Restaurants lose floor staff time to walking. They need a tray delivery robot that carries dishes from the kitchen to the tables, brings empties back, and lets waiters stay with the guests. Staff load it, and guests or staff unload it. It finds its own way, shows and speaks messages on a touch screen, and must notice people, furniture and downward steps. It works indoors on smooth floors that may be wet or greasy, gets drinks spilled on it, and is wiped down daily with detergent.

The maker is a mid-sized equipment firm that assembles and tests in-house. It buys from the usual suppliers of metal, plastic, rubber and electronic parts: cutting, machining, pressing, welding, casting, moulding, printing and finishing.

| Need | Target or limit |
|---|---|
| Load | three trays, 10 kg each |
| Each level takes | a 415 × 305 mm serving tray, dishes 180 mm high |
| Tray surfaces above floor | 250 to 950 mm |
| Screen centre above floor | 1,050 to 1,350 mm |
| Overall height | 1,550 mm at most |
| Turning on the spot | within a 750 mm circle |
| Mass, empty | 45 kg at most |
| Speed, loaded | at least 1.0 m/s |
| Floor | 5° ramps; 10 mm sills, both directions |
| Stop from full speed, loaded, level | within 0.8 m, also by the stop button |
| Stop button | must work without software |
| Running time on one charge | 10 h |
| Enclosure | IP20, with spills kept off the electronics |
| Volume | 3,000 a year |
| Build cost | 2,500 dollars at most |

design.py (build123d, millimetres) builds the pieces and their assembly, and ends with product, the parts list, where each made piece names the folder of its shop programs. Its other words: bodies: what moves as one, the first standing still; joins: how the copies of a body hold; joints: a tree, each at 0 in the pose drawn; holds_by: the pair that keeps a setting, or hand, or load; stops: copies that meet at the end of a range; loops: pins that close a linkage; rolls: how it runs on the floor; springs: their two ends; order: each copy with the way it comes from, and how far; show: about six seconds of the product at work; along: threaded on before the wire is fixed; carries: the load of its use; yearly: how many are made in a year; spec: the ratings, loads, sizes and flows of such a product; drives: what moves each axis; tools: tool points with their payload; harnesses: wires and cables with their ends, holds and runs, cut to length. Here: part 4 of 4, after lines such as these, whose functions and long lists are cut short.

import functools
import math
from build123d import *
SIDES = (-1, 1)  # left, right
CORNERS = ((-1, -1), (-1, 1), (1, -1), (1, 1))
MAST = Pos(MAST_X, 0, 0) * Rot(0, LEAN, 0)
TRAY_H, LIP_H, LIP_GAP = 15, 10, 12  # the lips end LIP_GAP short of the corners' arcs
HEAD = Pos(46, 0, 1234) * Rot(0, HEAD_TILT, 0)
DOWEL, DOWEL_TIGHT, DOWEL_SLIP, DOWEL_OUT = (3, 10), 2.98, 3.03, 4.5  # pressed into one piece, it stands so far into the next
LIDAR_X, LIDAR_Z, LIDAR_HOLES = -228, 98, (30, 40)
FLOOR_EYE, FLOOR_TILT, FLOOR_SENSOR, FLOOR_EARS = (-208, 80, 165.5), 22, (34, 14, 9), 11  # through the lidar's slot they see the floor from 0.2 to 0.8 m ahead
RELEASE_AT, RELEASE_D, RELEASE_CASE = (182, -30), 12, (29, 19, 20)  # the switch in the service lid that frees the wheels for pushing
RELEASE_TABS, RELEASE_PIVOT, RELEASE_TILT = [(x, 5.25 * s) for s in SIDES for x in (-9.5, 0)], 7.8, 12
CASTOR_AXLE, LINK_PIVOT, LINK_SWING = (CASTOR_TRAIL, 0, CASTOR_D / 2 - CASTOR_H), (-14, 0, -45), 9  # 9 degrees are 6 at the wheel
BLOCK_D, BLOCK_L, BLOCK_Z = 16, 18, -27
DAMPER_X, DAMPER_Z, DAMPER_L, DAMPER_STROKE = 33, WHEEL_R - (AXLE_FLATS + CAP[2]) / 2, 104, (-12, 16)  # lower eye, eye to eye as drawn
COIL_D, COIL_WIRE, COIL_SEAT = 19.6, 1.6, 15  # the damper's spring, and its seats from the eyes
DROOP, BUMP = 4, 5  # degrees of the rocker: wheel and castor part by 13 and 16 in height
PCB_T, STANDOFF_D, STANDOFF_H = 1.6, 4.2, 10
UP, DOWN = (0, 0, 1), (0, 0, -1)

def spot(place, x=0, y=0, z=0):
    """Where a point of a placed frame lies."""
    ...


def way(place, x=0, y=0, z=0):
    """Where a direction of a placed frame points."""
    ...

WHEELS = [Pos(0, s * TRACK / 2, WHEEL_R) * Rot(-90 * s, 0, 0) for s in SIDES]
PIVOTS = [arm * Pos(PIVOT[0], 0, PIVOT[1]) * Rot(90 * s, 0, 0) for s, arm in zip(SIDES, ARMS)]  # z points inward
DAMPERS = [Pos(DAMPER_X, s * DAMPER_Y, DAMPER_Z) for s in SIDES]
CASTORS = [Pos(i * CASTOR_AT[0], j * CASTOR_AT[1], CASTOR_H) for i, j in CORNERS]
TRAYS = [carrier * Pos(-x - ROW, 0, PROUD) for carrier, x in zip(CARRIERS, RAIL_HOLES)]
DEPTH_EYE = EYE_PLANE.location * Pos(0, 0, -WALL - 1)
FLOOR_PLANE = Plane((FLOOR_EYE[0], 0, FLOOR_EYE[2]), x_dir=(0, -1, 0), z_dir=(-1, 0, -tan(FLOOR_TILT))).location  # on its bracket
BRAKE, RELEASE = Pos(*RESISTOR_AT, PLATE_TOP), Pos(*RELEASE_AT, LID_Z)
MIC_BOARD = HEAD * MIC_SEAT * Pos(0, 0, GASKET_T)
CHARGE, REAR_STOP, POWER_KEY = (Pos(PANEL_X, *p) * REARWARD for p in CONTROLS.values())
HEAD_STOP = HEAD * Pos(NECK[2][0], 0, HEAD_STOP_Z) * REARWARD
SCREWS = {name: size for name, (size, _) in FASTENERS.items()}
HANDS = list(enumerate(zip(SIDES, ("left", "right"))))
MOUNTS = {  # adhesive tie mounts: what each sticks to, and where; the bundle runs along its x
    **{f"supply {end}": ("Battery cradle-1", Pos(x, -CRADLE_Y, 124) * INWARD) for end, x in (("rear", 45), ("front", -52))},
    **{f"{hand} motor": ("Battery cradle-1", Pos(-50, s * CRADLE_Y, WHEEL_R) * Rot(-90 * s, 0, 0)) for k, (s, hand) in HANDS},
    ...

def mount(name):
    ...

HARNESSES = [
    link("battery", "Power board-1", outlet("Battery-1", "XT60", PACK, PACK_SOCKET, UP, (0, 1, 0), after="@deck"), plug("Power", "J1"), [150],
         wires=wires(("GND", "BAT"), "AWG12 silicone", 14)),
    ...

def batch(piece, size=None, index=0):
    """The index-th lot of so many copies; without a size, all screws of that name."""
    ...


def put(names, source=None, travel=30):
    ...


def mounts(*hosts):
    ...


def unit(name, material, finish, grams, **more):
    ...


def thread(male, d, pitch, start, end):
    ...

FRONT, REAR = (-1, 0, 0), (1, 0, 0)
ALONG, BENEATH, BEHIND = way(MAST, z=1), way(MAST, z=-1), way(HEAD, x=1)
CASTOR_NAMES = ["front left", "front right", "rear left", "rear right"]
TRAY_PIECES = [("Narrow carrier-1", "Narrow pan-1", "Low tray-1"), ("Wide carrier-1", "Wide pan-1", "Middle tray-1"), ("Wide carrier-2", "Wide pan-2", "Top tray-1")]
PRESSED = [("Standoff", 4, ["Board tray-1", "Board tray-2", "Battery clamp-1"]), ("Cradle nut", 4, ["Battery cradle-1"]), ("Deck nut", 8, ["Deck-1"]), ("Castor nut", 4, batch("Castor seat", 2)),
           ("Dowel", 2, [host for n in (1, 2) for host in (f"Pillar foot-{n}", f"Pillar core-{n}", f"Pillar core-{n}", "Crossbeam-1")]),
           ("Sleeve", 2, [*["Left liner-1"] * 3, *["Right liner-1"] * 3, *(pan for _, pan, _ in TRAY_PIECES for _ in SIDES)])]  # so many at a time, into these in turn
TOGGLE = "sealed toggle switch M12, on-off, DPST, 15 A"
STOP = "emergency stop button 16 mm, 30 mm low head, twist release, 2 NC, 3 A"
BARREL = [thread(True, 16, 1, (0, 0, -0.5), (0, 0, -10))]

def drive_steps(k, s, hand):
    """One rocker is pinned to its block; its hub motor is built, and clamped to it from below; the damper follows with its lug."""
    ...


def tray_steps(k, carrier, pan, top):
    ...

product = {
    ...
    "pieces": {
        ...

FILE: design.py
        "Stop washer": unit("large or penny washer ISO7093 M8, 24 x 2, zinc steel", "mild steel", "zinc steel", 6.2),
        "Lock nut": {"bought": "ISO7040 M8"},
        "Dowel": {"bought": f"ISO2338 {DOWEL[0]}x{DOWEL[1]}"},
        "Deck nut": {"bought": "CLINCH M6"},
        "Castor nut": {"bought": "CLINCH M5"},
        "Cradle nut": {"bought": "CLINCH M5"},
        "Standoff": {"bought": f"STANDOFF M3x{STANDOFF_H}"},
        "Sleeve": unit("knurled compression limiter for M5, 12 x 5.8 x 3.5", "aluminium", "aluminium", 0.8),
        "Grommet": unit("rubber grommet for a 30 mm hole, 30 x 26, 5 mm panel", "rubber", "black rubber", 3),
        "Lead bush": unit("rubber cable bush for a 9 mm bore", "rubber", "black rubber", 0.6),
        "Nose foot": unit("screw-on plastic foot 25 x 15, recessed for an M5 screw", "PA6", "black plastic", 7),
        "Battery": unit("lithium-ion battery pack 7S7P of 21700 cells, 25.2 V 35 Ah, with protection board, SMBus gauge, thermistor, sockets and two handles", "PVC", "#1f62b5 plastic", 4200),
        "Lidar": unit("time-of-flight lidar, 20 m, 5 V 2 W, UART", "PC", "black plastic", 140,
                      threads=[thread(False, 3, 0.5, (i * LIDAR_HOLES[0] / 2, j * LIDAR_HOLES[1] / 2, 0), (i * LIDAR_HOLES[0] / 2, j * LIDAR_HOLES[1] / 2, 7)) for i, j in CORNERS]),
        "Depth camera": unit("colour and depth camera module, 5 V 2 W, USB", "aluminium", "black plastic", 60,
                             threads=[thread(False, 3, 0.5, (12 * s, -10, -10), (12 * s, -3, -10)) for s in SIDES]),
        "Floor sensor": unit("time-of-flight depth sensor, 8 x 8 zones, 45 x 45 degrees, 5 V 0.4 W, UART", "ABS", "black plastic", 6,
                             threads=[thread(False, 3, 0.5, (s * FLOOR_EARS, 0, -FLOOR_SENSOR[2]), (s * FLOOR_EARS, 0, 6 - FLOOR_SENSOR[2])) for s in SIDES]),
        "Brake resistor": unit("aluminium-clad braking resistor with leads, 1 ohm, 40 W", "aluminium", "aluminium", 35),
        "Release switch": unit(TOGGLE, "bakelite", "black plastic", 24, threads=[thread(True, RELEASE_D, 1, (0, 0, 0.5), (0, 0, 12))]),
        "Release lever": unit(TOGGLE, "brass", "black paint", 5.5),
        "Release nut": unit("panel nut M12 x 1", "brass", "black paint", 1.2, threads=[thread(False, RELEASE_D, 1, (0, 0, 0), (0, 0, 2.5))]),
        "Front camera": unit("camera module 2 MP, 5 V 0.5 W, USB", "FR4", "black plastic", 3),
        "Marker camera": unit("infrared marker camera, 120 degrees, 5 V 1.5 W, USB", "aluminium", "black plastic", 30),
        "Display": unit("10.1 inch touch display 1200 x 1920 with cover glass, 5 V 3 W", "glass", "#07080c plastic", 380),
        "Aerial": unit("adhesive flexible antenna 40 x 10 with U.FL lead", "PET", "black plastic", 1),
        "Tie mount": unit("adhesive cable tie mount 13 x 13", "PA6", "white plastic", 0.4),
        "Speaker": unit("boxed speaker 72 x 32, 8 ohm 3 W", "ABS", "black plastic", 45),
        "Stop switch": unit(STOP, "PA6", "black plastic", 10, threads=BARREL),
        "Stop knob": unit(STOP, "PA6", "red plastic", 6),
        "Power button": unit("panel push button 16 mm, momentary, 3 A", "stainless steel", "stainless steel", 15, threads=BARREL),
        "Charge socket": unit("charging socket, 16 mm panel, 2 pins, 60 V 10 A", "zinc", "black plastic", 12, threads=BARREL),
        "Panel nut": unit("panel nut M16 x 1", "brass", "nickel", 3, threads=[thread(False, 16, 1, (0, 0, 0), (0, 0, 3))]),
        **{name: {"bought": size} for name, size in SCREWS.items()},
    },
    "bodies": {
        "chassis": [],
        **{f"{hand} rocker": [*(f"{piece}-{k + 1}" for piece in ("Rocker", "Pivot pin", "Pin clip", "Castor plate", "Axle cap", "Axle", "Lead bush", "Stator", "Hall board", "Encoder head", "Wave washer")),
                              f"Damper spacer-{2 * k + 1}", f"Damper screw-{2 * k + 1}", *batch("Castor screw", 4, k), *batch("Cap screw", 4, k), *batch("Bearing inner ring", 2, k)]
           for k, (s, hand) in HANDS},
        **{f"{hand} wheel": [*(f"{piece}-{k + 1}" for piece in ("Drum", "Side plate", "Tyre", "Magnet ring", "Encoder ring")), *batch("Rim screw", 6, k), *batch("Bearing outer ring", 2, k)]
           for k, (s, hand) in HANDS},
        **{f"{name} fork": [f"Castor fork-{n}", f"Castor spring-{n}"] for n, name in enumerate(CASTOR_NAMES, 1)},
        **{f"{name} link": [f"Castor link-{n}"] for n, name in enumerate(CASTOR_NAMES, 1)},
        **{f"{name} roller": [f"Castor wheel-{n}"] for n, name in enumerate(CASTOR_NAMES, 1)},
        **{f"{hand} damper body": [f"Damper body-{k + 1}", f"Damper spring-{k + 1}"] for k, (s, hand) in HANDS},
        **{f"{hand} damper rod": [f"Damper rod-{k + 1}"] for k, (s, hand) in HANDS},
        "release lever": ["Release lever-1"],
        "rear knob": ["Stop knob-1"],
        "head knob": ["Stop knob-2"],
    },
    "joins": [
        *([f"{a}-{n}", f"{b}-{n}", how] for n in (1, 2) for a, b, how in (
            ("Tyre", "Drum", "glue"), ("Magnet ring", "Drum", "glue"), ("Encoder ring", "Drum", "glue"), ("Encoder head", "Stator", "glue"), ("Hall board", "Stator", "glue"), ("Stator", "Axle", "press"),
            ("Lead bush", "Axle", "glue"), ("Droop buffer", "Stop rod", "press"), ("Bump buffer", "Stop rod", "press"), ("Pillar skin", "Pillar core", "snap"))),
        *([bush, f"Pivot block-{k + 1}", "press"] for k in (0, 1) for bush in batch("Bush", 2, k)),
        *([f"Bearing outer ring-{2 * k + i}", f"{host}-{k + 1}", "press"] for k in (0, 1) for i, host in ((1, "Side plate"), (2, "Drum"))),
        *([copy, host, "press"] for piece, count, hosts in PRESSED for k, host in enumerate(hosts) for copy in batch(piece, count, k)),
        *([mount(name), host, "glue"] for name, (host, _) in MOUNTS.items()), *([aerial, "Bezel-1", "glue"] for aerial in batch("Aerial", 2)),
        ["Display-1", "Bezel-1", "glue"], ["Nose window-1", "Top cover-1", "glue"], ["Battery pad-1", "Battery clamp-1", "glue"],
        ["Microphone gasket-1", "Bezel-1", "glue"], ["Microphone board-1", "Microphone gasket-1", "glue"],
    ],
    "joints": [
        *({"name": f"{hand} suspension", "type": "hinge", "on": "chassis", "moves": f"{hand} rocker", "at": spot(PIVOTS[k]), "axis": (0, -1, 0), "range": (-DROOP, BUMP)}
          for k, (s, hand) in HANDS),
        *({"name": f"{hand} drive", "type": "hinge", "on": f"{hand} rocker", "moves": f"{hand} wheel", "at": spot(WHEELS[k]), "axis": (0, -1, 0)} for k, (s, hand) in HANDS),
        *({"name": f"{name} swivel", "type": "hinge", "on": body, "moves": f"{name} fork", "at": spot(castor), "axis": UP}
          for name, castor, body in zip(CASTOR_NAMES, CASTORS, ("left rocker", "right rocker", "chassis", "chassis"))),
        *({"name": f"{name} spring", "type": "hinge", "on": f"{name} fork", "moves": f"{name} link", "at": spot(castor, *LINK_PIVOT), "axis": (0, -1, 0), "range": (0, LINK_SWING)}
          for name, castor in zip(CASTOR_NAMES, CASTORS)),
        *({"name": f"{name} castor", "type": "hinge", "on": f"{name} link", "moves": f"{name} roller", "at": spot(castor, *CASTOR_AXLE), "axis": (0, -1, 0)}
          for name, castor in zip(CASTOR_NAMES, CASTORS)),
        *({"name": f"{hand} damper eye", "type": "hinge", "on": "chassis", "moves": f"{hand} damper body", "at": spot(DAMPERS[k], z=DAMPER_L), "axis": (0, -1, 0)} for k, (s, hand) in HANDS),
        *({"name": f"{hand} damper", "type": "slide", "on": f"{hand} damper body", "moves": f"{hand} damper rod", "at": spot(DAMPERS[k], z=DAMPER_L / 2), "axis": UP, "range": DAMPER_STROKE}
          for k, (s, hand) in HANDS),
        {"name": "brake release", "type": "hinge", "on": "chassis", "moves": "release lever", "at": spot(RELEASE, z=RELEASE_PIVOT), "axis": (0, 1, 0), "range": (0, 2 * RELEASE_TILT),
         "holds_by": ["Release switch-1", "Release lever-1"]},
        # The knobs latch when pressed and are freed by a twist; only their stroke is given
        *({"name": f"{name} stop", "type": "slide", "on": "chassis", "moves": f"{name} knob", "at": spot(place), "axis": way(place, z=-1), "range": (0, 3)}
          for name, place in (("rear", REAR_STOP), ("head", HEAD_STOP))),
    ],
    "loops": [{"between": [f"{hand} damper rod", f"{hand} rocker"], "at": spot(DAMPERS[k]), "axis": (0, -1, 0)} for k, (s, hand) in HANDS],
    # The body rides on the four castors' springs: empty it stands just at their stops, and 30 kg lower it by 2. The dampers' coils add 16 N to each tyre
    "springs": [
        *({"copy": f"Damper spring-{k + 1}", "from": [f"{hand} damper body", spot(DAMPERS[k], z=DAMPER_L - COIL_SEAT)], "to": [f"{hand} damper rod", spot(DAMPERS[k], z=COIL_SEAT)]}
          for k, (s, hand) in HANDS),
        *({"copy": f"Castor spring-{k + 1}", "from": [f"{name} fork", spot(CASTORS[k], LINK_PIVOT[0] - BLOCK_L, 0, BLOCK_Z)], "to": [f"{name} link", spot(CASTORS[k], LINK_PIVOT[0], 0, BLOCK_Z)]}
          for k, name in enumerate(CASTOR_NAMES)),
    ],
    "stops": [{"joint": f"{hand} suspension", "at": at, "between": [f"Rocker-{k + 1}", f"{buffer} buffer-{k + 1}"]} for k, (s, hand) in HANDS for at, buffer in ((-DROOP, "Droop"), (BUMP, "Bump"))],
    # Direct drive: 795 degrees a second is 1.2 m/s, and 6 N m is 69 N at the floor. The driver limits the phases to their plugs' 12 A, starts at 0.8 m/s2 and brakes at 1.3; on ramps it keeps to 0.6 m/s, starts at 0.3 and brakes at 0.5.
    # It holds electrically while the drives are on. Stopped or switched off, the motors feed a 1 ohm resistor: 5 A each and 1.9 m/s2 from full speed, a drag but no lock.
    # The release switch takes the resistor off for pushing
    "drives": [{"joint": f"{hand} drive", "by": [f"Stator-{k + 1}", f"Magnet ring-{k + 1}"], "rated": 6, "peak": 12, "speed": 795, "brake": False} for k, (s, hand) in HANDS],
    "rolls": {"along": FRONT, "wheels": [*([f"{hand} drive", f"Tyre-{k + 1}"] for k, (s, hand) in HANDS), *([f"{name} castor", f"Castor wheel-{n}"] for n, name in enumerate(CASTOR_NAMES, 1))]},
    "tools": [{"on": pieces[2], "at": spot(tray, z=TRAY_H), "payload_kg": 10} for pieces, tray in zip(TRAY_PIECES, TRAYS)],
    "carries": [{"on": [pieces[2]], "newtons": 98} for pieces in TRAY_PIECES],
    # Rails: BAT, 25.2 V, from the battery through the 20 A main fuse ("battery"); VM, 25.2 V 12 A and 20 A at the peak, from the relay ("drive supply"), with a 10 A fuse for each motor;
    #   +12V and +5V, 3 A each, from the power board's converters ("logic supply", "drive bus", "left base", "left pillar"); the main board makes 5 V, 3 A, twice: for itself and for the cameras;
    #   CHARGER, 29.4 V 6 A ("charging"); resettable fuses guard the thin wires to lidar, light strip, cameras, the motors' sensors and stop buttons; ground meets the chassis at the power board's standoffs
    # Braking current returns to the battery through the main relay; at rest the relays put VM on the resistor instead: power board J8 and J9 ("brake resistor", "brake release")
    # Hub motors, with encoders, Hall sensors and thermistors in a screened cable: driver board J3 to J6 ("left motor", "right motor")
    # Lidar, light strip, the battery's gauge and the floor sensors: motion board J3, J4, J6 to J8 ("lidar", "light", "battery gauge", "left floor sensor", "right floor sensor")
    # CAN: twisted to the driver ("drive bus"), and as a screened pair up the mast ("left base", "left pillar")
    # Stop buttons: one contact of each lies in the circuit of both relays' coils, the other in a loop to motion board and driver ("rear stop", "left base", "left pillar", "head stop", "drive bus")
    # Depth, marker and front cameras: main board J3, J5, J6 ("right base", "right pillar", "marker camera", "front camera"); microphones J7, speakers J8 and J9, display J10, aerials J11 and J12
    "harnesses": HARNESSES,
    "order": [
        put("Bottom plate-1"), put("Brake resistor-1", UP), put(batch("Resistor screw"), UP),
        *({"group": f"{hand} pivot", "steps": [put(f"Pivot block-{k + 1}"), put(f"Bush-{2 * k + 1}", (0, -s, 0)), put(f"Bush-{2 * k + 2}", (0, s, 0))]} for k, (s, hand) in HANDS),
        put("@left pivot", UP), put("@right pivot", UP), put(batch("Block screw"), DOWN),
        put(batch("Stop rod", 2), UP), put(batch("Jam nut", 2), DOWN), put(batch("Rod nut", 2), UP, 150), put(batch("Droop buffer", 2), UP, 150),
        *(step for k, (s, hand) in HANDS for step in drive_steps(k, s, hand)),
        put(batch("Bump buffer", 2), UP, 50), put(batch("Stop washer", 2), UP), put(batch("Lock nut", 2), UP),
        *({"group": f"{hand} seat", "steps": [put(f"Castor seat-{k + 1}"), put(batch("Castor nut", 4, k), UP)]} for k, (s, hand) in HANDS),
        put("@left seat", UP), put("@right seat", UP), put(batch("Seat screw"), UP),
        *(put([f"Castor {part}-{n}" for part in ("plate", "fork", "link", "spring", "wheel")], DOWN, 70) for n in (1, 2, 3, 4)), put(batch("Castor screw"), DOWN),
        put(batch("Post", 6), UP), put(batch("Post screw"), DOWN),
        {"group": "cradle", "steps": [put("Battery cradle-1"), put(batch("Cradle nut", 4), DOWN, 8), *mounts("Battery cradle-1")]}, put("@cradle", UP, 170), put(batch("Cradle screw"), UP),
        put("Battery-1", UP, 170),
        {"group": "clamp", "steps": [put("Battery clamp-1"), put(batch("Standoff", 4, 2), DOWN), put("Battery pad-1", DOWN)]}, put("@clamp", UP, 60), put(batch("Clamp screw"), UP),
        {"group": "power bay", "steps": [put("Board tray-1"), put(batch("Standoff", 4), DOWN)]}, put("@power bay", UP, 160), put(batch("Bay screw", 4), UP),
        put(["Power board-1", "Motion board-1"], UP, 160), put([*batch("Board screw", 4), *batch("Board screw", 4, 2)], UP),
        {"group": "lidar", "steps": [put("Lidar bracket-1"), put("Lidar-1", UP), put(batch("Lidar screw"), DOWN)]}, put("@lidar", DOWN, 130), put(batch("Lidar foot screw"), DOWN),
        {"group": "driver", "steps": [put("Board tray-2"), put(batch("Standoff", 4, 1), DOWN), put("Driver board-1", UP, 70), put(batch("Board screw", 4, 1), UP)]},
        put("@driver", DOWN, 70), put(batch("Bay screw", 4, 1), DOWN),
        put(batch("Nose foot", 2), DOWN), put(batch("Nose foot screw"), DOWN),
        put("Panel bracket-1", UP, 70), put(batch("Panel foot screw"), UP),
        {"group": "controls", "steps": [put("Rear panel-1"), put(["Stop switch-1", "Stop knob-1"], REAR, 60), put(["Power button-1", "Charge socket-1"], REAR, 60), put(batch("Panel nut", 3), FRONT)]},
        put("@controls", REAR, 50), put(batch("Panel screw"), REAR),
        put("Skirt-1", UP, 180), put(batch("Skirt screw"), UP, 130), put(["Slot roof-1", "Light diffuser-1"], UP, 50), put("Light board-1", UP), put(batch("Ledge screw"), UP),
        {"group": "depth camera", "steps": [put("Camera bracket-1"), put("Depth camera-1", way(DEPTH_EYE, y=1)), put(batch("Depth camera screw"), way(DEPTH_EYE, y=-1)),
                                            *mounts("Camera bracket-1")]},
        *({"group": f"{hand} floor sensor", "steps": [put(f"Sensor bracket-{k + 1}"), put(f"Floor sensor-{k + 1}", way(FLOOR_PLANE, z=1)),
                                                      put(batch("Floor sensor screw", 2, k), way(FLOOR_PLANE, z=-1), 15), *mounts(f"Sensor bracket-{k + 1}")]} for k, (s, hand) in HANDS),
        {"group": "deck", "steps": [put("Deck-1"), put(batch("Deck nut", 8), DOWN), put(batch("Grommet", 2), UP), *mounts("Deck-1"), put(["Left pillar bracket-1", "Right pillar bracket-1"], UP),
                                    put(batch("Sole screw"), UP), put("@depth camera", UP), put(batch("Bracket screw"), UP),
                                    put("@left floor sensor", UP, 50), put("@right floor sensor", UP, 50), put(batch("Sensor foot screw"), UP)]},
        put("@deck", UP), put([*batch("Deck screw"), *batch("Lug screw")], UP),
        put("Top cover-1", UP, 120), put(batch("Cover screw"), UP), put("Nose window-1", way(DEPTH_EYE, z=1)),
        *({"group": f"{hand} pillar", "steps": [put(f"Pillar core-{k + 1}"), put(batch("Dowel", 8, k)[2:6], (0, s, 0)), put([f"Pillar foot-{k + 1}", f"Shoulder-{k + 1}"], (0, s, 0), 50),
                                                put(batch("Lap screw", 8, k), (0, s, 0)), put(batch("Dowel", 8, k)[:2], (0, -s, 0)),
                                                *mounts(f"Pillar foot-{k + 1}", f"Pillar core-{k + 1}", f"Shoulder-{k + 1}")]} for k, (s, hand) in HANDS),
        {"group": "mast", "steps": [put("Crossbeam-1"), *(put(batch("Dowel", 8, k)[6:], (0, s, 0)) for k, (s, hand) in HANDS),
                                    put("Head bracket-1", ALONG), put(batch("Head foot screw"), BENEATH), *mounts("Crossbeam-1", "Head bracket-1"),
                                    *(step for k, (s, hand) in HANDS for step in (put(f"@{hand} pillar", (0, s, 0)), put(batch("Beam screw", 2, k), (0, s, 0))))]},
        put("@mast", ALONG, 70), *(put(batch("Foot screw", 4, k), (0, -s, 0)) for k, (s, hand) in HANDS),
        put("Band-1", REAR, 340), *(put(batch("Band screw", 2, k), (0, s, 0)) for k, (s, hand) in HANDS),
        {"put": ["Arch liner-1"], "path": [way(MAST, z=-150), way(MAST, x=-200)]}, put("Arch cover-1", way(HEAD, z=1), 260), put(batch("Arch screw"), BENEATH, 40),
        *({"group": f"{hand} liner", "steps": [put(f"{hand.title()} liner-1"), put(batch("Sleeve", 6, k), (0, s, 0))]} for k, (s, hand) in HANDS),
        *({"put": [f"@{hand} liner"], "path": [(0, -40 * s, 0), (-125, 0, 0), (0, 0, 120), (-250, 0, 0)]} for k, (s, hand) in HANDS),
        {"group": "microphones", "steps": [put("Microphone board-1"), put("Microphone gasket-1", way(MIC_BOARD, z=-1))]},
        {"group": "head", "steps": [put("Bezel-1"), put("Display-1", way(HEAD, x=-1)), put(["Front camera-1", "Main board-1", *batch("Speaker", 2), *batch("Aerial", 2)], BEHIND, 60),
                                    put(batch("Front camera screw"), BEHIND, 50), {"put": ["@microphones"], "path": [way(MIC_BOARD, z=4), way(HEAD, x=60)]},
                                    put([*batch("Head board screw"), *batch("Speaker screw")], BEHIND, 50), put("Head back-1", BEHIND, 50), put(batch("Back screw"), BEHIND, 50)]},
        put("@head", way(HEAD, x=-1), 60), put(batch("Head screw"), BEHIND), put("Marker camera-1", UP), put(batch("Marker camera screw"), UP),
        {"group": "rear housing", "steps": [put("Rear housing-1"), put(["Stop switch-2", "Stop knob-2"], BEHIND, 40), put("Panel nut-4", way(HEAD, x=-1))]},
        put("@rear housing", REAR, 90), put(batch("Housing screw"), REAR, 70),
        *(step for k, (s, hand) in HANDS for step in (put(f"Pillar skin-{k + 1}", (0, s, 0), 40), put(batch("Skin screw", 4, k), (0, -s, 0)))),
        {"group": "service lid", "steps": [put("Service lid-1"), put(["Release switch-1", "Release lever-1"], DOWN, 40), put("Release nut-1", UP)]},
        {"put": ["@service lid"], "path": [(0, 0, 90), (-450, 0, 0)]}, put(batch("Lid screw"), UP, 90),
        *(step for k, pieces in enumerate(TRAY_PIECES) for step in tray_steps(k, *pieces)),
    ],
    "show": [
        {"light": True, "seconds": 0.3},
        {"move": {"roll": 800}, "seconds": 2.5},
        {"move": {f"{name} swivel": 180 for name in CASTOR_NAMES}, "seconds": 1},
        {"move": {"roll": 0}, "seconds": 2},
        {"move": {"head stop": 3}, "seconds": 0.4},
    ],
    "spec": {"size": (558, 525, 1375), "grams": 39000, "volts": 25.2, "watts": 55, "run_hours": 10, "ip": 20},
}
